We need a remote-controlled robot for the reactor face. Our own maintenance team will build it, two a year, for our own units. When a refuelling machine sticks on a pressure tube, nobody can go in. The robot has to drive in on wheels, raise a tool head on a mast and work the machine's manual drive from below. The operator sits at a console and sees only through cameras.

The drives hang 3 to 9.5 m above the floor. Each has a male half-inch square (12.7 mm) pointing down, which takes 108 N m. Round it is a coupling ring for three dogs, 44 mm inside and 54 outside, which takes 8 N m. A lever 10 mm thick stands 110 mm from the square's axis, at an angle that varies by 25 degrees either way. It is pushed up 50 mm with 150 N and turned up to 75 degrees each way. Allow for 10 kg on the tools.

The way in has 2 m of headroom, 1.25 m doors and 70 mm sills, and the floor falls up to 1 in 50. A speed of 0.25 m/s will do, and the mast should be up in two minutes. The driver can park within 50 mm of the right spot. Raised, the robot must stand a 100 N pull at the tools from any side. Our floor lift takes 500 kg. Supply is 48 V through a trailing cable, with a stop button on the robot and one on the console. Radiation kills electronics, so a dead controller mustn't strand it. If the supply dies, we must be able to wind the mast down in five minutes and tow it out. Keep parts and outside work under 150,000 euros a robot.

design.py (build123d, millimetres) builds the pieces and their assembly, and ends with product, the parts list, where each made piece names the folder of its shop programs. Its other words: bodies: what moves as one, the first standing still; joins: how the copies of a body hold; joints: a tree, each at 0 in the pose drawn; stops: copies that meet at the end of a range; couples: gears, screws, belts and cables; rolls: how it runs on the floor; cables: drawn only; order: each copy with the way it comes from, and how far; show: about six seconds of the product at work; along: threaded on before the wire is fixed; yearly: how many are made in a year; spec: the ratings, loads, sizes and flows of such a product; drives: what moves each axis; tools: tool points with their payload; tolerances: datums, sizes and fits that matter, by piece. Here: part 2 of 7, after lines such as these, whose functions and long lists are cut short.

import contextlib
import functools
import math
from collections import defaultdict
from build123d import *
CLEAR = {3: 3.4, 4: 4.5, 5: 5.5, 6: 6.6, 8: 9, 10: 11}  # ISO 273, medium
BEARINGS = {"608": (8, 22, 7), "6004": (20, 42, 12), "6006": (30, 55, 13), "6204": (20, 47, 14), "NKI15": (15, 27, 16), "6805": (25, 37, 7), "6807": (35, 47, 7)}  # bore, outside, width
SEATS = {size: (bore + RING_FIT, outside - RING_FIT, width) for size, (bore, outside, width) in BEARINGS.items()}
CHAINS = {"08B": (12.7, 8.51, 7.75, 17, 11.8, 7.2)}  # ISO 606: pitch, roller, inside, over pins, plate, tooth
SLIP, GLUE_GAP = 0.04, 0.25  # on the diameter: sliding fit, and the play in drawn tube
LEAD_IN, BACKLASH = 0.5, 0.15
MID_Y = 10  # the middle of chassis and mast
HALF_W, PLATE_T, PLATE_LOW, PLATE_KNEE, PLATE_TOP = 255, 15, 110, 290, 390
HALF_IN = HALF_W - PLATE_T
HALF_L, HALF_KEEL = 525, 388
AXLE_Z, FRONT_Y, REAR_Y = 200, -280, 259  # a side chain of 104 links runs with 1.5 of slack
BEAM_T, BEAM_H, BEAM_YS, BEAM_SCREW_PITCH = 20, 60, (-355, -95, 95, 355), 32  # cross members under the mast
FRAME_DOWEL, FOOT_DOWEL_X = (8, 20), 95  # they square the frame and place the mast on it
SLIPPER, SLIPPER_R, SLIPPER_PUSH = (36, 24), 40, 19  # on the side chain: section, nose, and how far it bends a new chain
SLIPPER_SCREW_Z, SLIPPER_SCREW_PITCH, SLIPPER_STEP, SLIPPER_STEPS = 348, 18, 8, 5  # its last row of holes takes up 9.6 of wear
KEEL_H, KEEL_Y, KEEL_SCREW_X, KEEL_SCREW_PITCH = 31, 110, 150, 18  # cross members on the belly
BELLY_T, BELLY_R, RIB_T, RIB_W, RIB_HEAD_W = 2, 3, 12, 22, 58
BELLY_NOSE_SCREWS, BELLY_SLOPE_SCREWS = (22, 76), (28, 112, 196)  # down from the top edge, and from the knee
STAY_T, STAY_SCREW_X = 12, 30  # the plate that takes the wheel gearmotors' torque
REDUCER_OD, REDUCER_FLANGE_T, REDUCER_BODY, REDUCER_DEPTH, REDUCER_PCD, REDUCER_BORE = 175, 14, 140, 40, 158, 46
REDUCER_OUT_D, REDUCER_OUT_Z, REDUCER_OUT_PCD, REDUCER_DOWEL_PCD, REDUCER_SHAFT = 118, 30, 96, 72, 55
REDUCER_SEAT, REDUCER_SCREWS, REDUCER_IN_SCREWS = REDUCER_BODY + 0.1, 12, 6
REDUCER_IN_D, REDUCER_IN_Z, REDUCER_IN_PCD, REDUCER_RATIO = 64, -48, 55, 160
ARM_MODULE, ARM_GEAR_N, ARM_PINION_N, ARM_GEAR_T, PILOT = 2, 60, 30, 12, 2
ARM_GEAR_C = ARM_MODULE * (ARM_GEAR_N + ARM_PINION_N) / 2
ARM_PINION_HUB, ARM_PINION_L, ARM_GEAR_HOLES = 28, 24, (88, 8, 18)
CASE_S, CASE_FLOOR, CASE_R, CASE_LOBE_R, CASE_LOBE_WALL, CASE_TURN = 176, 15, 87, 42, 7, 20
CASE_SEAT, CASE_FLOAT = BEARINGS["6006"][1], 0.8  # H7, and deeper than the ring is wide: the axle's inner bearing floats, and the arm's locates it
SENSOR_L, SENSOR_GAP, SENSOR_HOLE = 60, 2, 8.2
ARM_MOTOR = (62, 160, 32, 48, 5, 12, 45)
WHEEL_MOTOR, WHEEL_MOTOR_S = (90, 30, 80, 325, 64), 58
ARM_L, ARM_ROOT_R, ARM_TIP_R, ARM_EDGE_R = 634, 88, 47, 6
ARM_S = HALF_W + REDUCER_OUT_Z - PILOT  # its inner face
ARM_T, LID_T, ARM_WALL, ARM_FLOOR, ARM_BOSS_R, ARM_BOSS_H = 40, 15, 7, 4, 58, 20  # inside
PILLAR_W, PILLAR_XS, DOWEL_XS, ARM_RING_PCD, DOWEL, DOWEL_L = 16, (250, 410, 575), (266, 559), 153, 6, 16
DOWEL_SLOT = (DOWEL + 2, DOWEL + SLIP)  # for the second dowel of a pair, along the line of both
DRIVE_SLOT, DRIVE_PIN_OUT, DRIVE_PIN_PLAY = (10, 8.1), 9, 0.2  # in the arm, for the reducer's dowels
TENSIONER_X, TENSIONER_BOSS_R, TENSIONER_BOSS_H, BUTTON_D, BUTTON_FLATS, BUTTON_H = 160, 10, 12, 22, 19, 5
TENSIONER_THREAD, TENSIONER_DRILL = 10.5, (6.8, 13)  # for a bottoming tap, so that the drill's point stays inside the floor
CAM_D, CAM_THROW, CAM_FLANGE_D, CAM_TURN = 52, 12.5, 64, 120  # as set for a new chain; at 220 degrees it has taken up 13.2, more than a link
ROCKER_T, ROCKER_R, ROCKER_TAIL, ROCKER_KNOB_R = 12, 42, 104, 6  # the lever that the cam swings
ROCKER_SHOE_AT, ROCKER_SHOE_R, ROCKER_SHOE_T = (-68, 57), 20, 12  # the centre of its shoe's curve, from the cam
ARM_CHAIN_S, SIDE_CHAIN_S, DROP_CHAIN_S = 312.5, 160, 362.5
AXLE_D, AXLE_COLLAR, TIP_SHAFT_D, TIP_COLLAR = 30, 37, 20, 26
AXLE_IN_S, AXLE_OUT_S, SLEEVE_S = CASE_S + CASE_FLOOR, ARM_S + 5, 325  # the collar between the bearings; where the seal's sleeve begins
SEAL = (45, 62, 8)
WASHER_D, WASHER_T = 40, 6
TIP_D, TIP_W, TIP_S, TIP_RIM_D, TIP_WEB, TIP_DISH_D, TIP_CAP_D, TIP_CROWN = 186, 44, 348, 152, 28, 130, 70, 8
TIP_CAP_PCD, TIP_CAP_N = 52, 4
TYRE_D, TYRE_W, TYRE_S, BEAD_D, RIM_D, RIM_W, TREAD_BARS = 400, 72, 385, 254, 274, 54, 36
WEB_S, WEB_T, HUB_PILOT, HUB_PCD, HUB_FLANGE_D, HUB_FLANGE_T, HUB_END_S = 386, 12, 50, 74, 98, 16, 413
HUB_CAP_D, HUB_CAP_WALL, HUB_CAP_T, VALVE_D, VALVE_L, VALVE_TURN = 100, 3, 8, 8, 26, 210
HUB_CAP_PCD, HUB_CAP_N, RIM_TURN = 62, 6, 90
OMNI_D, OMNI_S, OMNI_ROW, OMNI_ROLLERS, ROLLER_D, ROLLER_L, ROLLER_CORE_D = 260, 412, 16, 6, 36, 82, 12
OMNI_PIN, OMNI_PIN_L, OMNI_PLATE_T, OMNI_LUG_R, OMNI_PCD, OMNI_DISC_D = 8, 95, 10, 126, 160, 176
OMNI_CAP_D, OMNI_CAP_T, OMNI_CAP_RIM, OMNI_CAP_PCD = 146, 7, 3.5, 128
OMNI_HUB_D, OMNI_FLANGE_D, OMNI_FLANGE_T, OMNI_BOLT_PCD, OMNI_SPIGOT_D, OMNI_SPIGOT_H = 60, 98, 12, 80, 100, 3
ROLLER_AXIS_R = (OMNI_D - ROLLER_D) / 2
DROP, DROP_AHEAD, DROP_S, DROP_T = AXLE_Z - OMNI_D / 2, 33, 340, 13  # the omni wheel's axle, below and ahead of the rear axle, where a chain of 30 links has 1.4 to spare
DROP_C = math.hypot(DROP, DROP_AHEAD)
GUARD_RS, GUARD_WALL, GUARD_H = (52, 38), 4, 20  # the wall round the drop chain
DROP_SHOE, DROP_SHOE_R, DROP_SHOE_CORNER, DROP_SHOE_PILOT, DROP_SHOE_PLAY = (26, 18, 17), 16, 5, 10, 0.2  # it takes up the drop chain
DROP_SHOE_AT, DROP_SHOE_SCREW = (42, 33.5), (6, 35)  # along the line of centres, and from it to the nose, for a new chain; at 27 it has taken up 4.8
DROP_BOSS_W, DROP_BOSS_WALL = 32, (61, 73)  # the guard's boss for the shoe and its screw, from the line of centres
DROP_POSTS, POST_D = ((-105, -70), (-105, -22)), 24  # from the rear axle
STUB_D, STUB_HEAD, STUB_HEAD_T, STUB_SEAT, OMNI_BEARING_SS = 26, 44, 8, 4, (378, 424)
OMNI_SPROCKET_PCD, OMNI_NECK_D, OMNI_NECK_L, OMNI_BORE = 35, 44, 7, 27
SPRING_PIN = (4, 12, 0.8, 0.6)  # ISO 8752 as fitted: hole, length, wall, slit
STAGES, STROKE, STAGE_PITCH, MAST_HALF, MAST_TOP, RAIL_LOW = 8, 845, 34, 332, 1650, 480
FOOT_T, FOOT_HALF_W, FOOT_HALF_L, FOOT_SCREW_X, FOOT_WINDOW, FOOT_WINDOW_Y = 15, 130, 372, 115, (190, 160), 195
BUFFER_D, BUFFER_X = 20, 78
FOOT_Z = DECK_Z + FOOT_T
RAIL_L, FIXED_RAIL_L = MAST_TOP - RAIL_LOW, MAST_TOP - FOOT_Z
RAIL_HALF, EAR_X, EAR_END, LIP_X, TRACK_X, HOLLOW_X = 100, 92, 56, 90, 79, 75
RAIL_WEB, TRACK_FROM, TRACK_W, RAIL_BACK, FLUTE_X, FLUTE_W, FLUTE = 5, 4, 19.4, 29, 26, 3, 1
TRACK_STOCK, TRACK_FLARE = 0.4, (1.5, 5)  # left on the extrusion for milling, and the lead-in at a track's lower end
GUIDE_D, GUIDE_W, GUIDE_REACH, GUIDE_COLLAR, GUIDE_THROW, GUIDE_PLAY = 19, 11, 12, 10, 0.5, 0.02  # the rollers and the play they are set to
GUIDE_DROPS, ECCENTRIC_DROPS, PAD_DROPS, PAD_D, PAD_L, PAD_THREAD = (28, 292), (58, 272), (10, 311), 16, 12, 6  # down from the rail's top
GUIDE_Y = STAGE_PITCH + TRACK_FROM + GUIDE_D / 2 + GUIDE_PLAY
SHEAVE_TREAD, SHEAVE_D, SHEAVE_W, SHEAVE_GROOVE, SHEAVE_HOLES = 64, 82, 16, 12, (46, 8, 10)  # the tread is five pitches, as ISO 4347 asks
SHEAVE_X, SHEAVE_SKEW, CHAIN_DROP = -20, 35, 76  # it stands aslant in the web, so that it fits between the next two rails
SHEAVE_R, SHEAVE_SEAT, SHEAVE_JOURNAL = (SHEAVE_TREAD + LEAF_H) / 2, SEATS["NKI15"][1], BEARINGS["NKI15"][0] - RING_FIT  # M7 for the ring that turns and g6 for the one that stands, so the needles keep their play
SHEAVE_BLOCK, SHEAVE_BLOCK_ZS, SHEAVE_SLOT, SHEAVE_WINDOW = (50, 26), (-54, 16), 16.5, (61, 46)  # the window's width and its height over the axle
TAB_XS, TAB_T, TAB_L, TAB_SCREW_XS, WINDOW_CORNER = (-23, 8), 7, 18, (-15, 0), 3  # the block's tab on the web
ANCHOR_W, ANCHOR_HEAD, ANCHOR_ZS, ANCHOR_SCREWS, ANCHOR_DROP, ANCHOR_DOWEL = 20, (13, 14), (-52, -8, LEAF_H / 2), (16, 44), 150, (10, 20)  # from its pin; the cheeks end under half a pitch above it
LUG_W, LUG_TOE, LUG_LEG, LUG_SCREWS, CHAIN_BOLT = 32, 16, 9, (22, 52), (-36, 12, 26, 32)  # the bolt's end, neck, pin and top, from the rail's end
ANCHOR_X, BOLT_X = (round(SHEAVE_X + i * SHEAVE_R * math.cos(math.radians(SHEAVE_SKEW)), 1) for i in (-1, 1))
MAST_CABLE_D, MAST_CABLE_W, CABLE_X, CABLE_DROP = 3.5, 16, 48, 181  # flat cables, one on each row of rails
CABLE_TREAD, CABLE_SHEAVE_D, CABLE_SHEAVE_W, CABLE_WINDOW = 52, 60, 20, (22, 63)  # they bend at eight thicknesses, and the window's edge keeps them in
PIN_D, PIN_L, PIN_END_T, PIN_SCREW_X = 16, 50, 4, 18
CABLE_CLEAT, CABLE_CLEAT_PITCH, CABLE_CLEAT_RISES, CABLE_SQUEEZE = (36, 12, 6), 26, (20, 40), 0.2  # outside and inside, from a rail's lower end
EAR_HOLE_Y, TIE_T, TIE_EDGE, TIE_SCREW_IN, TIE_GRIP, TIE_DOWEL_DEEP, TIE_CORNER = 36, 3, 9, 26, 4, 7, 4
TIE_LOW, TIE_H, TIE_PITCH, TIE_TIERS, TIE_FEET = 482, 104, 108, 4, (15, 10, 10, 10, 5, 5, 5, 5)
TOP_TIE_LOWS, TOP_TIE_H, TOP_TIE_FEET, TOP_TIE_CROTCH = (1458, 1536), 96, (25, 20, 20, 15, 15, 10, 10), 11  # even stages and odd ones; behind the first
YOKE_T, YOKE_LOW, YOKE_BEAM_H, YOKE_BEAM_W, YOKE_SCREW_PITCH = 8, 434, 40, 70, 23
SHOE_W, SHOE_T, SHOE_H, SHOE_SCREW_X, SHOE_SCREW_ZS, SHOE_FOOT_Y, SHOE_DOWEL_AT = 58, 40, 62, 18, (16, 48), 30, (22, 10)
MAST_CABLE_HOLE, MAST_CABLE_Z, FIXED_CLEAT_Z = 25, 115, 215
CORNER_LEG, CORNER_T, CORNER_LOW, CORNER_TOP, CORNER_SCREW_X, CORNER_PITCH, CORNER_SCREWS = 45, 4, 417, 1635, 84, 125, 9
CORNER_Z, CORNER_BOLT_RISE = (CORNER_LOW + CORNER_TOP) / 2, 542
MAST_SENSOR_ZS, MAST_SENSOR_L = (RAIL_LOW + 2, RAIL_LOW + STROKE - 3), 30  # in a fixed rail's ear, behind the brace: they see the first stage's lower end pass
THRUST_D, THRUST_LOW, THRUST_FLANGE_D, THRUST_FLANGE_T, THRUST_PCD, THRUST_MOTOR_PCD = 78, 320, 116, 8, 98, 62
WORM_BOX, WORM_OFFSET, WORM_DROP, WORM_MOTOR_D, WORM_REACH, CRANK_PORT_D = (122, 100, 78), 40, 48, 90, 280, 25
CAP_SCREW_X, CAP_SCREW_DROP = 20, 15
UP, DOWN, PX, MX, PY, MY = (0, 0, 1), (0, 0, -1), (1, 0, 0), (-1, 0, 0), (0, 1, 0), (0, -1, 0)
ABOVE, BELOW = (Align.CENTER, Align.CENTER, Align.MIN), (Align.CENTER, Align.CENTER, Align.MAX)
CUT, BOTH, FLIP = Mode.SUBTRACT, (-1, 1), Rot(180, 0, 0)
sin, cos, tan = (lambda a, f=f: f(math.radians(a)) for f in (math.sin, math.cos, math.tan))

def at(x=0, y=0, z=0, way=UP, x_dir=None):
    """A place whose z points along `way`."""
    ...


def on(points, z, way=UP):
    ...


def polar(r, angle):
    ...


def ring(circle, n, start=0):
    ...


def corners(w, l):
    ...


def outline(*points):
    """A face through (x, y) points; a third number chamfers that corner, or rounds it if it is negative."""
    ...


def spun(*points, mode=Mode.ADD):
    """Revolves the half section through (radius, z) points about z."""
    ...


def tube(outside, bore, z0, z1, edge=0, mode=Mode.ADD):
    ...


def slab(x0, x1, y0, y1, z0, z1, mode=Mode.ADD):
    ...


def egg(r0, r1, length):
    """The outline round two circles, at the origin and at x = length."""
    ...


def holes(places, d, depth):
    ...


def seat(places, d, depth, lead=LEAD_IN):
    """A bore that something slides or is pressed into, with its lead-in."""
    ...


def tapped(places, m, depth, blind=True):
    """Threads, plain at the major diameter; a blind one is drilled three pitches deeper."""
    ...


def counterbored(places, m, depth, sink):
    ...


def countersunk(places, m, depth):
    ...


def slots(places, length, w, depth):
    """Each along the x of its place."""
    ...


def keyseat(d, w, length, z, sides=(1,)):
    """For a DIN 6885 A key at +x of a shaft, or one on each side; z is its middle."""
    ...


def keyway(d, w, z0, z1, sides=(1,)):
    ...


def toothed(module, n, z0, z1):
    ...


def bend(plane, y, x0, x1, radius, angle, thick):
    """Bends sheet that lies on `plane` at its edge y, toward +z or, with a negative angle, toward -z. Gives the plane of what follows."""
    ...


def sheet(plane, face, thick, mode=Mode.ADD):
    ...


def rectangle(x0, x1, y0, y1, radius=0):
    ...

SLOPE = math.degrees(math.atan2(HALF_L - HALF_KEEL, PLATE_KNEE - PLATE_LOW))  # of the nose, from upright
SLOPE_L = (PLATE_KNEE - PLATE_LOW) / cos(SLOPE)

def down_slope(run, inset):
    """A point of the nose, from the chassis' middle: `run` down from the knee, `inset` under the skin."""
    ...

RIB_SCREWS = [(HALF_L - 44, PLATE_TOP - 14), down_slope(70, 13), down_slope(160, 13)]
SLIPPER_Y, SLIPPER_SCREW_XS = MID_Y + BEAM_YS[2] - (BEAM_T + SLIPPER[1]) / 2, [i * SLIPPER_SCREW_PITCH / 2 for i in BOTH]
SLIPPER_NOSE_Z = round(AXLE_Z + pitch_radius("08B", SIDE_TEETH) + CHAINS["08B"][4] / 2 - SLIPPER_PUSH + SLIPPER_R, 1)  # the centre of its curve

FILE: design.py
def make_chain_slipper():
    """Hangs on a cross member by one of its rows of holes and presses on the side chain. Its x is the robot's y, its y the height."""
    w, t = SLIPPER
    with BuildPart() as slipper:
        with BuildSketch():
            add(rectangle(-t / 2, t / 2, SLIPPER_NOSE_Z, PLATE_TOP - 1))
            with Locations((0, SLIPPER_NOSE_Z)):
                Circle(SLIPPER_R)
            add(rectangle(-t / 2, t / 2, 0, PLATE_TOP), mode=Mode.INTERSECT)
        extrude(amount=w / 2, both=True)
        holes([at(t / 2, SLIPPER_SCREW_Z + k * SLIPPER_STEP, x, PX) for k in range(SLIPPER_STEPS) for x in SLIPPER_SCREW_XS], CLEAR[6], t)
    return slipper.part


def make_keel_member():
    with BuildPart() as beam:
        Box(2 * HALF_IN, BEAM_T, KEEL_H)
        tapped([at(i * HALF_IN, 0, j * KEEL_SCREW_PITCH / 2, (i, 0, 0)) for i in BOTH for j in BOTH], 6, 13)
        tapped(on([(i * STAY_SCREW_X, 0) for i in BOTH], KEEL_H / 2), 8, 15)
        tapped(on([(i * KEEL_SCREW_X, 0) for i in BOTH], -KEEL_H / 2, DOWN), 5, 12)
    return beam.part


def make_nose_rib():
    """Carries the belly sheet. Its x is the distance from the chassis' middle, its y the height."""
    skin, knee = HALF_L - BELLY_T, BELLY_T * tan(SLOPE / 2)
    end = SLOPE_L - 12
    with BuildPart() as rib:
        extrude(outline((skin, PLATE_TOP - 1, -1), (*down_slope(knee, BELLY_T), -BELLY_R - 1), (*down_slope(end, BELLY_T), -2), (*down_slope(end, BELLY_T + RIB_W), -2),
                        (*down_slope(50, BELLY_T + RIB_W), -8), (skin - RIB_HEAD_W, PLATE_KNEE, -8), (skin - RIB_HEAD_W, PLATE_TOP - 1, -3)), RIB_T, UP)
        tapped(on(RIB_SCREWS, RIB_T), 6, RIB_T, False)
        tapped([at(skin, PLATE_TOP - drop, RIB_T / 2, PX) for drop in BELLY_NOSE_SCREWS], 5, 12)
        tapped([at(*down_slope(run, BELLY_T), RIB_T / 2, (cos(SLOPE), -sin(SLOPE), 0), UP) for run in BELLY_SLOPE_SCREWS], 5, 12)
    return rib.part


BELLY_SCREW_X = HALF_IN - RIB_T / 2
BELLY_SCREWS = ([at(i * BELLY_SCREW_X, HALF_L, PLATE_TOP - PLATE_LOW - drop, PY) for i in BOTH for drop in BELLY_NOSE_SCREWS]
                + [at(i * BELLY_SCREW_X, down_slope(run, 0)[0], down_slope(run, 0)[1] - PLATE_LOW, (0, cos(SLOPE), -sin(SLOPE))) for i in BOTH for run in BELLY_SLOPE_SCREWS]
                + on([(i * KEEL_SCREW_X, KEEL_Y) for i in BOTH], 0, DOWN))


CRANK_Z = THRUST_LOW - WORM_DROP
CRANK_PORT = at(WORM_OFFSET, HALF_L - (PLATE_KNEE - CRANK_Z) * tan(SLOPE), CRANK_Z - PLATE_LOW, (0, cos(SLOPE), -sin(SLOPE)))


def make_belly_sheet(rear=False):
    """Half of the floor, with the slope and the end wall; the rear one has a port for the lift's crank."""
    w, r = HALF_IN - 0.5, BELLY_R + BELLY_T
    heel, knee = r * tan((90 - SLOPE) / 2), r * tan(SLOPE / 2)
    with BuildPart() as belly:
        sheet(Plane.XY, rectangle(-w, w, 0.5, HALF_KEEL - heel), BELLY_T)
        slope = bend(Plane.XY, HALF_KEEL - heel, -w, w, BELLY_R, 90 - SLOPE, BELLY_T)
        sheet(slope, rectangle(-w, w, 0, SLOPE_L - heel - knee), BELLY_T)
        wall = bend(slope, SLOPE_L - heel - knee, -w, w, BELLY_R, SLOPE, BELLY_T)
        sheet(wall, rectangle(-w, w, 0, PLATE_TOP - 1 - PLATE_KNEE - knee), BELLY_T)
        holes(BELLY_SCREWS, CLEAR[5], BELLY_T)
        if rear:
            holes([CRANK_PORT], CRANK_PORT_D, BELLY_T)
    return belly.part


def make_port_plug():
    r = CRANK_PORT_D / 2
    with BuildPart() as plug:
        spun((r - 2, 0), (r - 2, -7), (r - 0.7, -7), (r + 0.5, -BELLY_T), (r, -BELLY_T), (r, 0), (r + 2, 0), (r + 2, 2, -1), (0, 2), (0, 0))
    return plug.part


STAY_SCREWS = [(i * (WHEEL_MOTOR_S + WHEEL_MOTOR[0] / 2), FRONT_Y + j * WHEEL_MOTOR[4] / 2) for i in BOTH for j in BOTH]
STAY_FEET = [(i * STAY_SCREW_X, MID_Y - KEEL_Y) for i in BOTH]


def make_torque_stay():
    w, y0, y1 = STAY_SCREWS[-1][0] + 20, FRONT_Y - WHEEL_MOTOR[0] / 2, MID_Y - KEEL_Y + 14
    with BuildPart() as stay:
        extrude(outline((-w, y0, -8), (w, y0, -8), (w, FRONT_Y + 50, -20), (50, y1, -8), (-50, y1, -8), (-w, FRONT_Y + 50, -20)), STAY_T, UP)
        sheet(Plane.XY, rectangle(-50, 50, y0 + 30, FRONT_Y + 80, 15), STAY_T, CUT)
        holes(on(STAY_SCREWS + STAY_FEET, STAY_T), CLEAR[8], STAY_T)
    return stay.part


# ================================================================ arm drives
REDUCER_DOWEL_TURN = 180 / REDUCER_SCREWS
REDUCER_DOWELS = ring(REDUCER_DOWEL_PCD, 2, REDUCER_DOWEL_TURN)


def make_reducer_housing():
    """Its flange seats on z = 0."""
    with BuildPart() as case:
        spun((REDUCER_SHAFT / 2 + 0.45, -REDUCER_DEPTH), (REDUCER_BODY / 2 - 0.01, -REDUCER_DEPTH, 0.8), (REDUCER_BODY / 2 - 0.01, 0), (REDUCER_OD / 2, 0), (REDUCER_OD / 2, REDUCER_FLANGE_T, 0.5),
             (REDUCER_BODY / 2, REDUCER_FLANGE_T), (REDUCER_BODY / 2, REDUCER_OUT_Z - 4, 0.8), (REDUCER_OUT_D / 2 + 0.2, REDUCER_OUT_Z - 4), (REDUCER_OUT_D / 2 + 0.2, 2), (REDUCER_SHAFT / 2 + 0.45, 2))
        holes(on(ring(REDUCER_PCD, REDUCER_SCREWS), REDUCER_FLANGE_T), CLEAR[6], REDUCER_FLANGE_T)
    return case.part


def make_reducer_output():
    with BuildPart() as disc:
        tube(REDUCER_OUT_D - 0.02, REDUCER_SHAFT + 0.4, 2.2, REDUCER_OUT_Z, 0.5)
        holes(on(ring(REDUCER_OUT_PCD, REDUCER_SCREWS), REDUCER_OUT_Z), 8, 13)
        seat(on(REDUCER_DOWELS, REDUCER_OUT_Z), FRAME_DOWEL[0], FRAME_DOWEL[1] - DRIVE_PIN_OUT)
    return disc.part


def make_reducer_input():
    with BuildPart() as shaft:
        tube(REDUCER_SHAFT, REDUCER_BORE, REDUCER_IN_Z, REDUCER_OUT_Z - 1)
        tube(REDUCER_IN_D - 0.02, REDUCER_BORE, REDUCER_IN_Z, -REDUCER_DEPTH - 0.2)
        holes(on(ring(REDUCER_IN_PCD, REDUCER_IN_SCREWS), REDUCER_IN_Z, DOWN), 4, 7)
    return shaft.part


def make_arm_gear():
    with BuildPart() as gear:
        toothed(ARM_MODULE, ARM_GEAR_N, 0, ARM_GEAR_T)
        Hole(AXLE_COLLAR / 2 + 2.5)
        seat([at(z=ARM_GEAR_T)], REDUCER_IN_D, PILOT)
        counterbored(on(ring(REDUCER_IN_PCD, REDUCER_IN_SCREWS), 0, DOWN), 4, ARM_GEAR_T, 4)
        holes(on(ring(*ARM_GEAR_HOLES[:2]), ARM_GEAR_T), ARM_GEAR_HOLES[2], ARM_GEAR_T)
    return gear.part


def pinion(module, n, width, hub, length, bore, screw):
    """Teeth from z = 0, then a hub whose set screw bears on the shaft's flat."""
    toothed(module, n, 0, width)
    tube(hub, 0, width, length)
    Hole(bore / 2)
    tapped([at(hub / 2, 0, (width + length) / 2, PX)], screw, hub / 2, False)


def make_arm_pinion():
    with BuildPart() as part:
        pinion(ARM_MODULE, ARM_PINION_N, ARM_GEAR_T, ARM_PINION_HUB, ARM_PINION_L, ARM_MOTOR[5], 5)
    return part.part


def make_gear_case():
    """Centred on the reducer's body; it carries the arm's motor and the axle's inner bearing."""
    height, width = HALF_IN - CASE_S, BEARINGS["6006"][2]
    with BuildPart() as case:
        extrude(egg(CASE_R, CASE_LOBE_R, ARM_GEAR_C), height, UP)
        seat([at(z=height)], REDUCER_SEAT, height - CASE_FLOOR)
        holes([at(ARM_GEAR_C, 0, height)], 2 * (CASE_LOBE_R - CASE_LOBE_WALL), height - CASE_FLOOR)
        seat([at(z=CASE_FLOOR)], CASE_SEAT, width + CASE_FLOAT)
        holes([at(z=CASE_FLOOR)], CASE_SEAT - 6, CASE_FLOOR)
        holes([at(ARM_GEAR_C, 0, CASE_FLOOR)], ARM_MOTOR[2] + 0.1, CASE_FLOOR)
        counterbored(on([(ARM_GEAR_C + x, y) for x, y in ring(ARM_MOTOR[3], 4, 45)], CASE_FLOOR), 5, CASE_FLOOR, 6)
        tapped(on(ring(REDUCER_PCD, REDUCER_SCREWS)[1:], height), 6, 13)
    return case.part


# keys of the axles: length, and the middle's distance from the robot's middle plane; each sprocket has two
SIDE_KEY, ARM_KEY, MOTOR_KEY, HUB_KEY, DROP_KEY = (25, 163.5), (22, 313), (50, 105), (50, 370), (22, 364.5)
DROP_END_S = DROP_KEY[1] + DROP_KEY[0] / 2 + 1.5
FRONT_AXLE_ENDS, REAR_AXLE_ENDS = (WHEEL_MOTOR_S + 1.5, HUB_END_S - 1), (WHEEL_MOTOR_S + WHEEL_MOTOR[0] + 0.5, DROP_END_S - 0.5)


def axle(ends, keys):
    """The collar lies between the two bearings; z is the distance from the robot's middle plane."""
    r, loose, width = SEATS["6006"][0] / 2, (AXLE_D - SLIP) / 2, BEARINGS["6006"][2]
    spun((0, ends[0]), (loose, ends[0], LEAD_IN), (loose, AXLE_IN_S - width), (r, AXLE_IN_S - width), (r, AXLE_IN_S), (AXLE_COLLAR / 2, AXLE_IN_S), (AXLE_COLLAR / 2, AXLE_OUT_S),
         (r, AXLE_OUT_S), (r, AXLE_OUT_S + width), (loose, AXLE_OUT_S + width), (loose, ends[1], LEAD_IN), (0, ends[1]))
    for key in keys:
        keyseat(AXLE_D, 8, *key, BOTH if key in (SIDE_KEY, ARM_KEY, DROP_KEY) else (1,))
    tapped([at(z=ends[0], way=DOWN), at(z=ends[1])], 8, 18)


def make_front_axle():
    with BuildPart() as part:
        axle(FRONT_AXLE_ENDS, (MOTOR_KEY, SIDE_KEY, ARM_KEY, HUB_KEY))
    return part.part


def make_rear_axle():
    with BuildPart() as part:
        axle(REAR_AXLE_ENDS, (SIDE_KEY, ARM_KEY, DROP_KEY))
    return part.part


def make_end_washer():
    with BuildPart() as washer:
        tube(WASHER_D, 0, 0, WASHER_T, LEAD_IN)
        countersunk([at(z=WASHER_T)], 8, WASHER_T)
    return washer.part


# ================================================================ arms
LID_SCREWS = [(x, 0) for x in PILLAR_XS] + [polar(ARM_RING_PCD / 2, a) for a in (100, 180, 260)]
TIP_BOSS_R = BEARINGS["6004"][1] / 2 + 6


def arm_room(*bosses):
    """The pocket of an arm or its lid, round the pillars for its screws."""
    with BuildSketch() as room:
        add(egg(ARM_ROOT_R - ARM_WALL, ARM_TIP_R - ARM_WALL, ARM_L))
        with Locations(*LID_SCREWS[3:]):
            Circle(PILLAR_W / 2, mode=CUT)
        fillet([v for v in room.vertices() if v.X < 0], 5.5)
        with Locations(LID_SCREWS[1]):
            Circle(PILLAR_W / 2, mode=CUT)
        for screw, dowel in zip(PILLAR_XS[::2], DOWEL_XS):
            with Locations(((screw + dowel) / 2, 0)):
                SlotCenterToCenter(abs(screw - dowel), PILLAR_W, mode=CUT)
        for x, r in bosses:
            with Locations((x, 0)):
                Circle(r, mode=CUT)
    return room.sketch


def make_arm():
    """A tray, open away from the robot, along x from the pivot."""
    (_, axle_seat, axle_w), tip_seat = SEATS["6006"], BEARINGS["6004"][1]  # H7: the tip shaft brings its bearing, whose outer ring slides in
    rest = AXLE_OUT_S - ARM_S
    with BuildPart() as arm:
        extrude(egg(ARM_ROOT_R, ARM_TIP_R, ARM_L), ARM_T, UP)
        fillet(arm.edges().group_by(Axis.Z)[0], ARM_EDGE_R)
        extrude(arm_room().moved(Pos(0, 0, ARM_BOSS_H)), ARM_T, UP, mode=CUT)
        extrude(arm_room((0, ARM_BOSS_R), (TENSIONER_X, TENSIONER_BOSS_R), (ARM_L, TIP_BOSS_R)).moved(Pos(0, 0, ARM_FLOOR)), ARM_T, UP, mode=CUT)
        holes([at(way=DOWN)], REDUCER_OUT_D, PILOT)
        seat([at(z=PILOT, way=DOWN)], axle_seat, rest + axle_w - PILOT)
        holes([at(z=ARM_T)], axle_seat - 6, ARM_T)
        counterbored(on(ring(REDUCER_OUT_PCD, REDUCER_SCREWS), ARM_BOSS_H), 8, ARM_BOSS_H, 9)
        slots([Pos(x, y, PILOT) * Rot(0, 0, REDUCER_DOWEL_TURN) * Rot(180, 0, 0) for x, y in REDUCER_DOWELS], *DRIVE_SLOT, DRIVE_PIN_OUT + DRIVE_PIN_PLAY)  # radial: the pilot alone centres the arm
        seat([at(ARM_L, 0, ARM_BOSS_H)], tip_seat, ARM_BOSS_H - rest)
        holes([at(ARM_L, 0, ARM_BOSS_H)], tip_seat - 6, ARM_BOSS_H - rest + 1)
        holes([at(TENSIONER_X, 0, ARM_BOSS_H)], 2 * TENSIONER_BOSS_R + 2, ARM_BOSS_H - ARM_FLOOR - TENSIONER_BOSS_H)
        boss = [at(TENSIONER_X, 0, ARM_FLOOR + TENSIONER_BOSS_H)]
        tapped(boss, 8, TENSIONER_THREAD, False)
        holes(boss, *TENSIONER_DRILL)
        tapped(on(LID_SCREWS, ARM_T), 5, 13)
        holes(on([(x, 0) for x in DOWEL_XS], ARM_T), DOWEL, DOWEL_L / 2 + 3)
    return arm.part


def make_arm_lid():
    _, tip_seat, tip_w = SEATS["6004"]
    with BuildPart() as lid:
        extrude(egg(ARM_ROOT_R, ARM_TIP_R, ARM_L), LID_T, UP)
        fillet(lid.edges().group_by(Axis.Z)[-1], ARM_EDGE_R)
        extrude(arm_room((0, SEAL[1] / 2 + 8), (TENSIONER_X, BUTTON_D / 2 + 5), (ARM_L, TIP_BOSS_R)), LID_T - ARM_FLOOR, UP, mode=CUT)
        seat([at(z=LID_T)], SEAL[1], SEAL[2])
        holes([at(z=LID_T)], SEAL[1] - 6, LID_T)
        seat([at(ARM_L, way=DOWN)], tip_seat, tip_w)
        holes([at(ARM_L, 0, LID_T)], TIP_COLLAR + 4, LID_T)
        holes([at(TENSIONER_X, 0, LID_T)], BUTTON_D + 0.4, LID_T)
        counterbored(on(LID_SCREWS, LID_T), 5, LID_T, 5)
        holes([at(DOWEL_XS[1], way=DOWN)], DOWEL, DOWEL_L / 2 + 1)  # this dowel sets the tip's bearings in line; the other, in its slot, only keeps the lid from turning
        slots([Pos(DOWEL_XS[0], 0, 0) * Rot(180, 0, 0)], *DOWEL_SLOT, DOWEL_L / 2 + 1)
    return lid.part


CAM_AT = Pos(TENSIONER_X, 0, 0) * Pos(*polar(CAM_THROW, CAM_TURN), 0)
ROCKER_PLACE = CAM_AT * Rot(0, 0, -math.degrees(math.asin(CAM_AT.position.Y / ROCKER_TAIL)))
ROCKER_SHOE = (*tuple((ROCKER_PLACE * Pos(*ROCKER_SHOE_AT, 0)).position)[:2], ROCKER_SHOE_R)


def make_tension_rocker():
    """Lies on the arm's floor, under the chain. Its fork turns on a pillar, the cam swings it, and its shoe draws the run in."""
    (x, y), gap = ROCKER_SHOE_AT, PILLAR_W / 2 + 0.25
    back, heel, tail = y - ROCKER_SHOE_R + ROCKER_SHOE_T, gap + 2 * ROCKER_KNOB_R, ROCKER_TAIL + ROCKER_KNOB_R
    prong = [(tail, heel, -3), (tail, gap + 4, -3), (ROCKER_TAIL, gap, -ROCKER_KNOB_R), (ROCKER_TAIL - 12, gap + 4, -6), (ROCKER_TAIL - 36, gap + 4, -6)]
    with BuildPart() as rocker:
        extrude(outline((ROCKER_R, ROCKER_R - 6, -ROCKER_R), *prong, *[(u, -v, r) for u, v, r in prong[::-1]], (ROCKER_R, 6 - ROCKER_R, -ROCKER_R), (-ROCKER_R / 2, -ROCKER_R - 4, -ROCKER_R),
                        (x - ROCKER_SHOE_R - 2, y - ROCKER_SHOE_R - 4, -8), (x - ROCKER_SHOE_R - 2, back, -2), (0, back, -ROCKER_R)), ROCKER_T, UP)
        with BuildSketch():
            with Locations(ROCKER_SHOE_AT):
                Circle(ROCKER_SHOE_R)
            add(rectangle(2 * x, 0, 0, back), mode=Mode.INTERSECT)
        extrude(amount=ARM_T - ARM_FLOOR - 2)
        Hole(CAM_D / 2 + 0.15)
    return rocker.part


def make_chain_tensioner():
    """A cam that turns on a boss of the arm. Its button comes through the lid for a spanner, and the screw clamps its foot to the arm's floor."""
    top, flange = ARM_T + LID_T + BUTTON_H - ARM_FLOOR, ARM_BOSS_H - ARM_FLOOR
    with BuildPart() as cam:
        with Locations((CAM_THROW, 0)):
            Cylinder(CAM_D / 2, flange, align=ABOVE)
        with Locations((CAM_THROW, 0, flange)):
            Cylinder(CAM_FLANGE_D / 2, flange - ROCKER_T - 0.3, align=BELOW)
        tube(BUTTON_D, 0, 0, top)
        for i in BOTH:
            slab(-BUTTON_D, BUTTON_D, i * BUTTON_FLATS / 2, i * BUTTON_D, top - BUTTON_H, top, CUT)
        holes([at(way=DOWN)], 2 * TENSIONER_BOSS_R + 0.2, TENSIONER_BOSS_H + 0.5)
        counterbored([at(z=top)], 8, top, 9)
    return cam.part


TIP_BEARING_SS = (AXLE_OUT_S, ARM_S + ARM_T)
TIP_KEYS = ((18, 313.5), (25, TIP_S + TIP_WEB / 2 - 0.5))
TIP_SPROCKET_S = TIP_BEARING_SS[0] + BEARINGS["6004"][2] + 4


def make_tip_shaft():
    r, loose, start = SEATS["6004"][0] / 2, (TIP_SHAFT_D - SLIP) / 2, TIP_BEARING_SS[0]
    collar, end = start + BEARINGS["6004"][2], TIP_S + TIP_WEB - 0.5
    with BuildPart() as shaft:
        spun((0, start), (r, start, LEAD_IN), (r, collar), (TIP_COLLAR / 2, collar), (TIP_COLLAR / 2, TIP_SPROCKET_S), (loose, TIP_SPROCKET_S), (loose, end, LEAD_IN), (0, end))
        keyseat(TIP_SHAFT_D, 6, *TIP_KEYS[0], BOTH)
        keyseat(TIP_SHAFT_D, 6, *TIP_KEYS[1])
        tapped([at(z=end)], 8, 15)
    return shaft.part


def make_tip_spacer():
    with BuildPart() as spacer:
        tube(TIP_COLLAR, TIP_SHAFT_D, 0, TIP_S - TIP_BEARING_SS[1] - BEARINGS["6004"][2], 0.3)
    return spacer.part


TIP_CAP_SCREWS = ring(TIP_CAP_PCD, TIP_CAP_N, 45)


def make_tip_wheel():
    with BuildPart() as wheel:
        spun((TIP_SHAFT_D / 2, 0, LEAD_IN), (TIP_RIM_D / 2 - 0.05, 0, LEAD_IN), (TIP_RIM_D / 2 - 0.05, TIP_W, LEAD_IN), (TIP_DISH_D / 2, TIP_W, 1), (TIP_DISH_D / 2 - 6, TIP_WEB, -3), (TIP_SHAFT_D / 2, TIP_WEB, LEAD_IN))
        keyway(TIP_SHAFT_D, 6, 0, TIP_W)
        holes(on(ring((TIP_DISH_D + TIP_CAP_D) / 2 - 6, 6), TIP_WEB), 16, TIP_WEB)
        tapped(on(TIP_CAP_SCREWS, TIP_WEB), 4, 11)
    return wheel.part


def make_tip_tread():
    with BuildPart() as tread:
        spun((TIP_RIM_D / 2, 0), (TIP_D / 2, 0, -TIP_CROWN), (TIP_D / 2, TIP_W, -TIP_CROWN), (TIP_RIM_D / 2, TIP_W))
    return tread.part


def make_tip_cap():
    with BuildPart() as cap:
        spun((0, 0), (TIP_CAP_D / 2, 0, LEAD_IN), (TIP_CAP_D / 2, TIP_W - TIP_WEB, -3), (0, TIP_W - TIP_WEB))
        countersunk([at(z=TIP_W - TIP_WEB)], 8, TIP_W)
        countersunk(on(TIP_CAP_SCREWS, TIP_W - TIP_WEB), 4, TIP_W)
    return cap.part


# ================================================================ wheels
def make_tyre():
    r, w, bead = TYRE_D / 2, TYRE_W / 2, BEAD_D / 2
    with BuildPart() as tyre:
        with BuildSketch(Plane.XZ):
            with Locations((r - w, 0)):
                Circle(w)
            add(rectangle(bead, r - w, 3 - RIM_W / 2, RIM_W / 2 - 3))
            with Locations((r - w, 0)):
                Circle(w - 7, mode=CUT)
            with Locations((RIM_D / 2 - 20, 0)):
                Rectangle(41, 2 * w, mode=CUT)
            add(rectangle(bead, RIM_D / 2 + 6, 3 - RIM_W / 2, RIM_W / 2 - 3))
            for i in BOTH:
                with Locations((r - w + (w + 1) * cos(12), i * (w + 1) * sin(12))):
                    Rectangle(8, 3, mode=CUT)
        revolve(axis=Axis.Z)
        with PolarLocations(r - w, TREAD_BARS):  # slanted shoulder grooves
            with Locations(*[Rot(0, -i * 42, 0) * Pos(w + 1, 0, 0) * Rot(i * 35, 0, 0) for i in BOTH]):
                Box(12, 5, 28, mode=CUT)
    return tyre.part


RIM_THREADS = on(ring(HUB_CAP_PCD, HUB_CAP_N, -RIM_TURN), WEB_S + WEB_T - TYRE_S)


def make_rim():
    """A cast 10 x 1.85 scooter rim with three spokes; z = 0 is the tyre's middle."""
    w, bead, web = RIM_W / 2, BEAD_D / 2, WEB_S - TYRE_S
    with BuildPart() as rim:
        spun((HUB_PILOT / 2, web), (bead - 30, web, -20), (bead - 9, web - 10, -4), (bead - 5, -w, -3), (RIM_D / 2, -w, -1), (RIM_D / 2, 3 - w, -1), (bead, 3 - w), (bead, w - 3), (RIM_D / 2, w - 3, -1),
             (RIM_D / 2, w, -1), (bead - 5, w, -3), (bead - 12, web + 6, -8), (HUB_CAP_D / 2 + 20, web + WEB_T, -20), (HUB_PILOT / 2, web + WEB_T))
        with BuildSketch():
            with PolarLocations(bead - 38, 3):
                SlotOverall(64, 30, rotation=90)
        extrude(amount=w, both=True, mode=CUT)
        holes(on(ring(HUB_PCD, 4, 45), w), CLEAR[10], RIM_W)
        holes(RIM_THREADS, 4, WEB_T)
        with Locations(Rot(0, 0, VALVE_TURN) * at(bead - 4, 0, web + WEB_T, (-cos(35), 0, sin(35)))):  # the tyre's valve, with its cap
            Cylinder(VALVE_D / 2, VALVE_L, align=ABOVE)
    return rim.part

def make_wheel_hub():
    """Its nose runs in the arm's seal."""
    flange, length, pilot = WEB_S - SLEEVE_S, HUB_END_S - SLEEVE_S, (HUB_PILOT - SLIP) / 2
    with BuildPart() as hub:
        spun((AXLE_D / 2, 0, LEAD_IN), (SEAL[0] / 2, 0, 1), (SEAL[0] / 2, flange - HUB_FLANGE_T, -2), (HUB_FLANGE_D / 2, flange - HUB_FLANGE_T, 1), (HUB_FLANGE_D / 2, flange, 1), (pilot, flange),
             (pilot, length, LEAD_IN), (AXLE_D / 2, length, LEAD_IN))
        keyway(AXLE_D, 8, 0, length)
        tapped(on(ring(HUB_PCD, 4, 45), flange), 10, HUB_FLANGE_T, False)
    return hub.part


def make_hub_cap():
    """Its floor, on z = 0, clamps hub and sprocket on the axle."""
    skirt, r = WEB_S + WEB_T + 1 - HUB_END_S, HUB_CAP_D / 2
    with BuildPart() as cap:
        spun((0, 0), (r - HUB_CAP_WALL, 0, -1), (r - HUB_CAP_WALL, skirt), (r, skirt), (r, HUB_CAP_T, -4), (0, HUB_CAP_T))
        countersunk([at(z=HUB_CAP_T)], 8, HUB_CAP_T)
        countersunk(on(ring(HUB_CAP_PCD, HUB_CAP_N), HUB_CAP_T), 4, HUB_CAP_T)
    return cap.part


def make_seal_sleeve():
    length = DROP_S - SLEEVE_S
    with BuildPart() as sleeve:
        spun((AXLE_D / 2, 0, LEAD_IN), (SEAL[0] / 2, 0, 1), (SEAL[0] / 2, length - 1), (AXLE_COLLAR / 2, length - 1), (AXLE_COLLAR / 2, length), (AXLE_D / 2, length, LEAD_IN))
    return sleeve.part


def make_drop_post():
    with BuildPart() as post:
        tube(POST_D, 0, 0, DROP_S - HALF_W, LEAD_IN)
        tapped([at(way=DOWN), at(z=DROP_S - HALF_W)], 8, 18)
    return post.part


DROP_SHOE_TURN = math.degrees(math.acos((GUARD_RS[0] - GUARD_RS[1]) / DROP_C))  # square to the guard's wall
DROP_SHOE_CURVE = (*tuple(Vector(DROP_SHOE_AT[0], 0) + Vector(polar(DROP_SHOE_AT[1] + DROP_SHOE_R, DROP_SHOE_TURN)))[:2], DROP_SHOE_R)


def drop_shoe_place(hand):
    """On the plate's face and the line of centres; x runs out through the chain's front run."""
    return at(0, 0, DROP_T, UP, (-hand * DROP_AHEAD, -DROP, 0)) * Pos(DROP_SHOE_AT[0], 0, 0) * Rot(0, 0, -hand * DROP_SHOE_TURN)


def make_drop_shoe():
    """Slides in the guard's pocket on the end of a set screw; its nose, at the origin, presses on the chain's plates."""
    length, width, height = DROP_SHOE
    with BuildPart() as shoe:
        with BuildSketch():
            with Locations((length, 0)):
                SlotOverall(2 * length, 2 * DROP_SHOE_R)
            add(rectangle(-length, length, -width / 2, width / 2, DROP_SHOE_CORNER), mode=Mode.INTERSECT)
        extrude(amount=height)
        holes([at(length, 0, GUARD_H / 2, PX)], DROP_SHOE_SCREW[0] + DROP_SHOE_PLAY, DROP_SHOE_PILOT)
    return shoe.part


def drop_plate(hand):
    """Hangs on the rear axle, carries the omni wheel's stub and guards its chain; hand is 1 on the left, where its x points to the rear."""
    (y0, z0), (y1, z1) = DROP_POSTS
    stub = (-hand * DROP_AHEAD, -DROP)
    big, small = (r + GUARD_WALL + 2 for r in GUARD_RS)
    plan = ((big, big, big - 2), (-30, big, 40), (y1 - 14, z1 + 10, 12), (y0 - 14, z0 - 14, 12), (-DROP_AHEAD - 18, -DROP - small, 35), (24 - DROP_AHEAD, -DROP - small, 35), (big, -20, 40))
    extrude(outline(*[(hand * y, z, -r) for y, z, r in plan]), DROP_T, UP)
    guard = Plane((0, 0, DROP_T), x_dir=(*stub, 0), z_dir=UP)
    boss, (floor, face), pocket = Plane(drop_shoe_place(hand)), DROP_BOSS_WALL, DROP_SHOE[1] / 2 + DROP_SHOE_PLAY
    sheet(guard, egg(*(r + GUARD_WALL for r in GUARD_RS), DROP_C), GUARD_H)
    sheet(boss, rectangle(0, face, -DROP_BOSS_W / 2, DROP_BOSS_W / 2, DROP_SHOE_CORNER), GUARD_H)
    roots = [boss.from_local_coords((sum(GUARD_RS) / 2 + GUARD_WALL, i * DROP_BOSS_W / 2, GUARD_H / 2)) for i in BOTH]
    fillet([edges().filter_by(Axis.Z).sort_by_distance(root)[0] for root in roots], 9)
    sheet(guard, egg(*GUARD_RS, DROP_C), GUARD_H, CUT)
    sheet(boss, rectangle(0, floor, -pocket, pocket, DROP_SHOE_CORNER), GUARD_H, CUT)
    tapped([boss.location * at(face, 0, GUARD_H / 2, PX)], DROP_SHOE_SCREW[0], face - floor + 1, False)
    seat([at(z=DROP_T)], SEATS["6006"][1], DROP_T)
    seat([at(*stub, DROP_T)], STUB_HEAD, STUB_SEAT)
    countersunk([at(*stub, 0, DOWN)], 10, DROP_T)
    holes(on([(hand * y, z) for y, z in DROP_POSTS], DROP_T), CLEAR[8], DROP_T)


def make_left_drop_plate():
    with BuildPart() as plate:
        drop_plate(1)
    return plate.part


def make_right_drop_plate():
    with BuildPart() as plate:
        drop_plate(-1)
    return plate.part


STUB_S = DROP_S + DROP_T - STUB_SEAT


def make_omni_stub():
    """A screw draws its head into the drop plate's seat; z = 0 lies on the seat's floor."""
    r, head, shoulder = BEARINGS["6204"][0] / 2, (STUB_HEAD - SLIP) / 2, OMNI_BEARING_SS[0] - STUB_S
    clip = OMNI_BEARING_SS[1] + BEARINGS["6204"][2] - STUB_S
    with BuildPart() as stub:
        spun((0, 0), (head, 0, LEAD_IN), (head, STUB_HEAD_T, LEAD_IN), (STUB_D / 2, STUB_HEAD_T, -1), (STUB_D / 2, shoulder), (r, shoulder),
             (r, clip), (9.5, clip), (9.5, clip + 1.3), (r, clip + 1.3), (r, clip + 3.5, LEAD_IN), (0, clip + 3.5))
        tapped([at(way=DOWN)], 10, 18)
    return stub.part


def make_omni_spacer():
    with BuildPart() as spacer:
        tube(STUB_D, BEARINGS["6204"][0] + 0.2, 0, OMNI_BEARING_SS[1] - OMNI_BEARING_SS[0] - BEARINGS["6204"][2], 0.3)
    return spacer.part


OMNI_DISC, OMNI_BOSS = OMNI_ROW - OMNI_PLATE_T, OMNI_ROW - OMNI_PLATE_T + OMNI_SPIGOT_H  # half the thickness at the rim and in the middle
OMNI_HUB_ENDS = (DROP_CHAIN_S + CHAINS["08B"][5] / 2 - OMNI_S, OMNI_ROW + OMNI_PLATE_T)


def make_omni_hub():
    """Its flange is small, so that the chain can be laid on before the wheel is; z = 0 lies between the wheel's two rows."""
    (low, high), r, outside, floor = OMNI_HUB_ENDS, (OMNI_HUB_D - SLIP) / 2, SEATS["6204"][1], OMNI_BEARING_SS[0] - OMNI_S
    flange, neck = -OMNI_BOSS - OMNI_FLANGE_T, OMNI_NECK_D / 2
    with BuildPart() as hub:
        spun((OMNI_BORE / 2, low), (neck, low), (neck, low + OMNI_NECK_L), (r, low + OMNI_NECK_L, LEAD_IN), (r, flange), (OMNI_FLANGE_D / 2, flange, LEAD_IN), (OMNI_FLANGE_D / 2, -OMNI_BOSS, LEAD_IN), (r, -OMNI_BOSS),
             (r, high, LEAD_IN), (outside / 2, high, LEAD_IN), (outside / 2, floor), (outside / 2 - 3, floor), (outside / 2 - 3, floor - 1), (OMNI_BORE / 2, floor - 1))
        tapped(on(ring(OMNI_BOLT_PCD, 4), -OMNI_BOSS), 8, OMNI_FLANGE_T, False)
        tapped(on(ring(OMNI_SPROCKET_PCD, 4), low, DOWN), 4, floor - low, False)
        holes(on(ring(OMNI_SPROCKET_PCD, 4, 45), low, DOWN), SPRING_PIN[0], 7)
    return hub.part


def make_omni_disc():
    """The wheel's middle: it centres and carries a pair of plates on each face, and is bolted to the hub."""
    r = (OMNI_SPIGOT_D - SLIP) / 2
    half = [(OMNI_HUB_D / 2, OMNI_BOSS, LEAD_IN), (r, OMNI_BOSS, LEAD_IN), (r, OMNI_DISC), (OMNI_DISC_D / 2, OMNI_DISC, LEAD_IN)]
    with BuildPart() as disc:
        spun(*half, *[(u, -z, *edge) for u, z, *edge in half[::-1]])
        holes(on(ring(OMNI_BOLT_PCD, 4), OMNI_BOSS), CLEAR[8], 2 * OMNI_BOSS)
        tapped(on(ring(OMNI_PCD, 2 * OMNI_ROLLERS), OMNI_DISC), 6, 2 * OMNI_DISC, False)
        holes(on(ring(OMNI_CAP_PCD, 2 * OMNI_ROLLERS), OMNI_DISC), 20, 2 * OMNI_DISC)
    return disc.part


def make_omni_cap():
    """Covers the wheel's bolts and keeps the outer bearing in the hub."""
    r, room = OMNI_CAP_D / 2, BEARINGS["6204"][1] / 2 - 3
    with BuildPart() as cap:
        spun((0, OMNI_CAP_T - 2.5), (room, OMNI_CAP_T - 2.5), (room, 0), (r, 0), (r, OMNI_CAP_RIM, 1), (OMNI_SPIGOT_D / 2, OMNI_CAP_RIM), (room + 6, OMNI_CAP_T), (0, OMNI_CAP_T))
        countersunk(on(ring(OMNI_CAP_PCD, 3), OMNI_CAP_RIM), 4, OMNI_CAP_RIM)
    return cap.part


def make_omni_plate():
    """Two of these, face to face on z = 0, clamp a row of roller pins; a roller lies on +x."""
    bay, half = ROLLER_AXIS_R - ROLLER_D / 2 - 1, ROLLER_L / 2 + 1.3
    with BuildPart() as plate:
        with BuildSketch():
            Circle(OMNI_LUG_R)
            with PolarLocations(bay + 30, OMNI_ROLLERS):
                RectangleRounded(60, 2 * half, 4.5, mode=CUT)
        extrude(amount=OMNI_PLATE_T)
        with BuildSketch():
            with PolarLocations(ROLLER_AXIS_R, OMNI_ROLLERS):
                RectangleRounded(OMNI_PIN, OMNI_PIN_L + 0.6, 1.5)
        extrude(amount=OMNI_PIN / 2, mode=CUT)
        holes([at(z=OMNI_PLATE_T)], OMNI_SPIGOT_D, OMNI_PLATE_T)
        tapped(on(ring(OMNI_CAP_PCD, 3), OMNI_PLATE_T), 4, OMNI_PLATE_T, False)
        countersunk(on(ring(OMNI_PCD, OMNI_ROLLERS, 180 / OMNI_ROLLERS), OMNI_PLATE_T), 6, OMNI_PLATE_T)
    return plate.part


def make_omni_roller():
    """A barrel whose crown lies on the wheel's circle."""
    half = ROLLER_L / 2
    end = math.sqrt((OMNI_D / 2) ** 2 - half ** 2) - ROLLER_AXIS_R
    with BuildPart() as roller:
        with BuildSketch(Plane.XZ):
            with BuildLine():
                ThreePointArc((end, -half), (ROLLER_D / 2, 0), (end, half))
                Polyline((end, half), (ROLLER_CORE_D / 2, half), (ROLLER_CORE_D / 2, -half), (end, -half))
            make_face()
        revolve(axis=Axis.Z)
    return roller.part


def make_roller_core():
    with BuildPart() as core:
        tube(ROLLER_CORE_D - 0.06, OMNI_PIN + 0.2, -ROLLER_L / 2 - 1, ROLLER_L / 2 + 1)
    return core.part


# ================================================================ mast
FOOT_SCREWS = [(i * FOOT_SCREW_X, y) for i in BOTH for y in BEAM_YS]
THRUST_SCREWS = [polar(THRUST_PCD / 2, a) for a in (60, 120, 240, 300)]
SHOE_SCREWS = [(0, z) for z in SHOE_SCREW_ZS] + [(i * SHOE_SCREW_X, SHOE_H / 2) for i in BOTH]
SHOE_FEET = [(i * SHOE_SCREW_X, j * (MAST_HALF - RAIL_WEB - SHOE_FOOT_Y)) for i in BOTH for j in BOTH]
SHOE_DOWELS = [(i * SHOE_DOWEL_AT[0], SHOE_DOWEL_AT[1]) for i in BOTH]
FOOT_DOWELS = [(FOOT_DOWEL_X, y) for y in (BEAM_YS[0], BEAM_YS[-1])]


def make_mast_foot():
    with BuildPart() as foot:
        extrude(rectangle(-FOOT_HALF_W, FOOT_HALF_W, -FOOT_HALF_L, FOOT_HALF_L, 12), FOOT_T, UP)
        with BuildSketch():
            with Locations((0, -FOOT_WINDOW_Y), (0, FOOT_WINDOW_Y)):
                RectangleRounded(*FOOT_WINDOW, 25)
        extrude(amount=FOOT_T, mode=CUT)
        holes([at(z=FOOT_T)], THRUST_D, FOOT_T)
        holes(on(FOOT_SCREWS, FOOT_T), CLEAR[8], FOOT_T)
        tapped(on(SHOE_FEET, FOOT_T), 8, FOOT_T, False)
        seat(on([(x, j * (MAST_HALF - RAIL_WEB - y)) for x, y in SHOE_DOWELS for j in BOTH], FOOT_T), DOWEL, DOWEL_L / 2 + 1)
        seat(on(FOOT_DOWELS, 0, DOWN), FRAME_DOWEL[0], FRAME_DOWEL[1] / 2)
        tapped(on(THRUST_SCREWS + [(i * BUFFER_X, 0) for i in BOTH], FOOT_T), 6, FOOT_T, False)
    return foot.part


def make_buffer():
    with BuildPart() as buffer:
        spun((0, -12), (3, -12, 0.5), (3, 0), (BUFFER_D / 2, 0), (BUFFER_D / 2, YOKE_LOW - FOOT_Z, -3), (0, YOKE_LOW - FOOT_Z))
    return buffer.part


def make_rail_shoe():
    """Its face at y = 0 takes the fixed rail's web."""
    with BuildPart() as shoe:
        slab(-SHOE_W / 2, SHOE_W / 2, 0, SHOE_T, 0, SHOE_H)
        tapped(on_web(SHOE_SCREWS), 8, 16)
        counterbored(on([(i * SHOE_SCREW_X, SHOE_FOOT_Y) for i in BOTH], SHOE_H), 8, SHOE_H, 14)
        holes(on(SHOE_DOWELS, 0, DOWN), DOWEL, DOWEL_L / 2 + 1)
    return shoe.part


def rail_section():
    """As extruded: a fluted web, and at each edge a track and an ear that reaches over the next rail."""
    near, far, floor = TRACK_FROM + TRACK_STOCK, TRACK_FROM + TRACK_W - TRACK_STOCK, TRACK_X + TRACK_STOCK
    half = [(FLUTE_X - FLUTE_W / 2, 0), (FLUTE_X, FLUTE), (FLUTE_X + FLUTE_W / 2, 0), (LIP_X, 0), (LIP_X, near), (floor, near), (floor, far),
            (RAIL_HALF, far), (RAIL_HALF, EAR_END), (EAR_X, EAR_END), (EAR_X, RAIL_BACK), (HOLLOW_X, RAIL_BACK), (HOLLOW_X, RAIL_WEB)]
    return half + [(-x, y) for x, y in half[::-1]]


def on_web(points):
    return [at(x, 0, z, MY) for x, z in points]


def on_ears(y, heights):
    return [at(i * RAIL_HALF, y, z, (i, 0, 0)) for i in BOTH for z in heights]


def under(length, drops):
    return [length - drop for drop in drops]


def cleat_screws(z):
    return [(CABLE_X + i * CABLE_CLEAT_PITCH / 2, z) for i in BOTH]


def rail(length):
    """What all rails have: the holes of the guides and of the chain's anchor."""
    extrude(outline(*rail_section()), length, UP)
    tapped(on_ears(GUIDE_Y, under(length, GUIDE_DROPS + PAD_DROPS)), 8, RAIL_HALF - EAR_X, False)
    holes(on_ears(GUIDE_Y, under(length, ECCENTRIC_DROPS)), GUIDE_COLLAR, RAIL_HALF - EAR_X)
    countersunk(on_web([(ANCHOR_X, z) for z in under(length - ANCHOR_DROP, ANCHOR_SCREWS)]), 6, RAIL_WEB)
    seat(on_web([(ANCHOR_X, length - ANCHOR_DROP - sum(ANCHOR_SCREWS) / 2)]), ANCHOR_DOWEL[0], RAIL_WEB)


def tie_sizes(stage, top=False):
    """The heights of a tie's lower and upper edge, and how far its face stands off the ears."""
    low = TOP_TIE_LOWS[stage % 2] if top else TIE_LOW + TIE_PITCH * ((stage - 1) % TIE_TIERS)
    return (low, low + TOP_TIE_H, TOP_TIE_FEET[stage - 1]) if top else (low, low + TIE_H, TIE_FEET[stage - 1])


def tie_rows(stage, top, inset):
    low, high, _ = tie_sizes(stage, top)
    return low + inset, high - inset


TIES = [(stage, top) for stage in range(STAGES, 0, -1) for top in (False, True) if stage < STAGES or not top]  # the cap joins the last stage's top
EAR_SCREWS, EAR_DOWELS = (on_ears(EAR_HOLE_Y, sorted({z - RAIL_LOW for each in TIES for z in tie_rows(*each, inset)})) for inset in (TIE_SCREW_IN, TIE_EDGE))
CAP_SCREWS = [(i * CAP_SCREW_X, -CAP_SCREW_DROP) for i in BOTH]
TAB_SCREWS = [(x, SHEAVE_BLOCK_ZS[0] - TAB_L / 2) for x in TAB_SCREW_XS]


def make_fixed_rail():
    with BuildPart() as part:
        rail(FIXED_RAIL_L)
        holes(on_web(SHOE_SCREWS), CLEAR[8], RAIL_WEB)
        holes(on_web([(CABLE_X, MAST_CABLE_Z)]), MAST_CABLE_HOLE, RAIL_WEB)
        holes(on_ears(GUIDE_Y, [z - FOOT_Z for z in MAST_SENSOR_ZS]), SENSOR_HOLE, RAIL_HALF - EAR_X)
        tapped(on_web(cleat_screws(FIXED_CLEAT_Z)), 4, RAIL_WEB, False)
        tapped(on_web([(i * CORNER_SCREW_X, CORNER_Z - FOOT_Z + z) for i in BOTH for z in CORNER_RISES]), 4, TRACK_FROM + TRACK_STOCK, False)
        tapped(on_web([(x, CORNER_Z - FOOT_Z + z) for x, z in corners(2 * CORNER_SCREW_X, 2 * CORNER_BOLT_RISE)]), 6, TRACK_FROM + TRACK_STOCK, False)
    return part.part


def make_stage_rail():
    """One piece serves all eight stages: each takes the windows and holes that it needs."""
    (flare, flare_l), (width, over), (cable_w, cable_h) = TRACK_FLARE, SHEAVE_WINDOW, CABLE_WINDOW
    near, far, chain_z, cable_z = TRACK_FROM, TRACK_FROM + TRACK_W, RAIL_L - CHAIN_DROP, RAIL_L - CABLE_DROP
    track = outline((near - flare, 0), (far + flare, 0), (far, flare_l), (far, RAIL_L), (near, RAIL_L), (near, flare_l))
    with BuildPart() as part:
        rail(RAIL_L)
        for x in (TRACK_X, -RAIL_HALF):
            sheet(Plane.YZ.offset(x), track, RAIL_HALF - TRACK_X, CUT)
        for window in (rectangle(SHEAVE_X - width / 2, SHEAVE_X + width / 2, chain_z + SHEAVE_BLOCK_ZS[0], chain_z + over, WINDOW_CORNER),
                       rectangle(CABLE_X - cable_w / 2, CABLE_X + cable_w / 2, cable_z - cable_h / 2, cable_z + cable_h / 2, WINDOW_CORNER)):
            sheet(Plane.XZ.offset(-RAIL_WEB), window, RAIL_WEB, CUT)
        tapped(on_web([(SHEAVE_X + x, chain_z + z) for x, z in TAB_SCREWS]), 5, RAIL_WEB, False)
        tapped(on_web([(CABLE_X + i * PIN_SCREW_X, cable_z) for i in BOTH] + [p for z in CABLE_CLEAT_RISES for p in cleat_screws(z)]), 4, RAIL_WEB, False)
        holes(on_web([(x, RAIL_L + z) for x, z in CAP_SCREWS]), CLEAR[8], RAIL_WEB)
        countersunk(on_web([(BOLT_X, z) for z in LUG_SCREWS]), 6, RAIL_WEB)
        tapped(EAR_SCREWS, 6, RAIL_HALF - EAR_X, False)
        seat(EAR_DOWELS, DOWEL, RAIL_HALF - EAR_X)
    return part.part


def make_guide_roller(throw=0):
    """A stud type track roller; its face on z = 0 seats on the ear. With a throw it is eccentric: turned until it touches, and locked by a nut."""
    ear = EAR_X - RAIL_HALF
    with BuildPart() as roller:
        spun((0, ear - 5.5 * bool(throw)), (4, ear - 5.5 * bool(throw), 0.5), (4, 0), (7, 0), (7, GUIDE_REACH - GUIDE_W), (0, GUIDE_REACH - GUIDE_W))
        if throw:
            tube(GUIDE_COLLAR - SLIP / 2, 0, ear + 0.5, 0)
        with Locations((throw, 0, GUIDE_REACH)):
            Cylinder(GUIDE_D / 2, GUIDE_W, align=BELOW)
        with BuildSketch(Plane.XY.offset(ear - 5.5 if throw else GUIDE_REACH - 4)):
            RegularPolygon(2, 6, major_radius=False)
        extrude(amount=4, mode=CUT)
    return roller.part


def make_wear_pad():
    """Guides a stage sideways: a set screw sets its face, on z = 0, against the floor of the track."""
    with BuildPart() as pad:
        tube(PAD_D, 0, 0, PAD_L, 1)
        tapped([at(z=PAD_L)], 8, PAD_THREAD)
    return pad.part


def sheave(outside, tread, width, groove, bore):
    w, g = width / 2, groove / 2
    spun((bore / 2, -w, LEAD_IN), (outside / 2, -w), (outside / 2, -g), (tread / 2, -g), (tread / 2, g), (outside / 2, g), (outside / 2, w), (bore / 2, w, LEAD_IN))


def make_chain_sheave(grinding_stock=0):
    circle, n, d = SHEAVE_HOLES
    with BuildPart() as part:
        sheave(SHEAVE_D, SHEAVE_TREAD, SHEAVE_W, SHEAVE_GROOVE, SHEAVE_SEAT - grinding_stock)
        holes(on(ring(circle, n), SHEAVE_W / 2), d, SHEAVE_W)
    return part.part


def make_cable_sheave():
    with BuildPart() as part:
        sheave(CABLE_SHEAVE_D, CABLE_TREAD, CABLE_SHEAVE_W, MAST_CABLE_W + 1, PIN_D + 0.2)
    return part.part
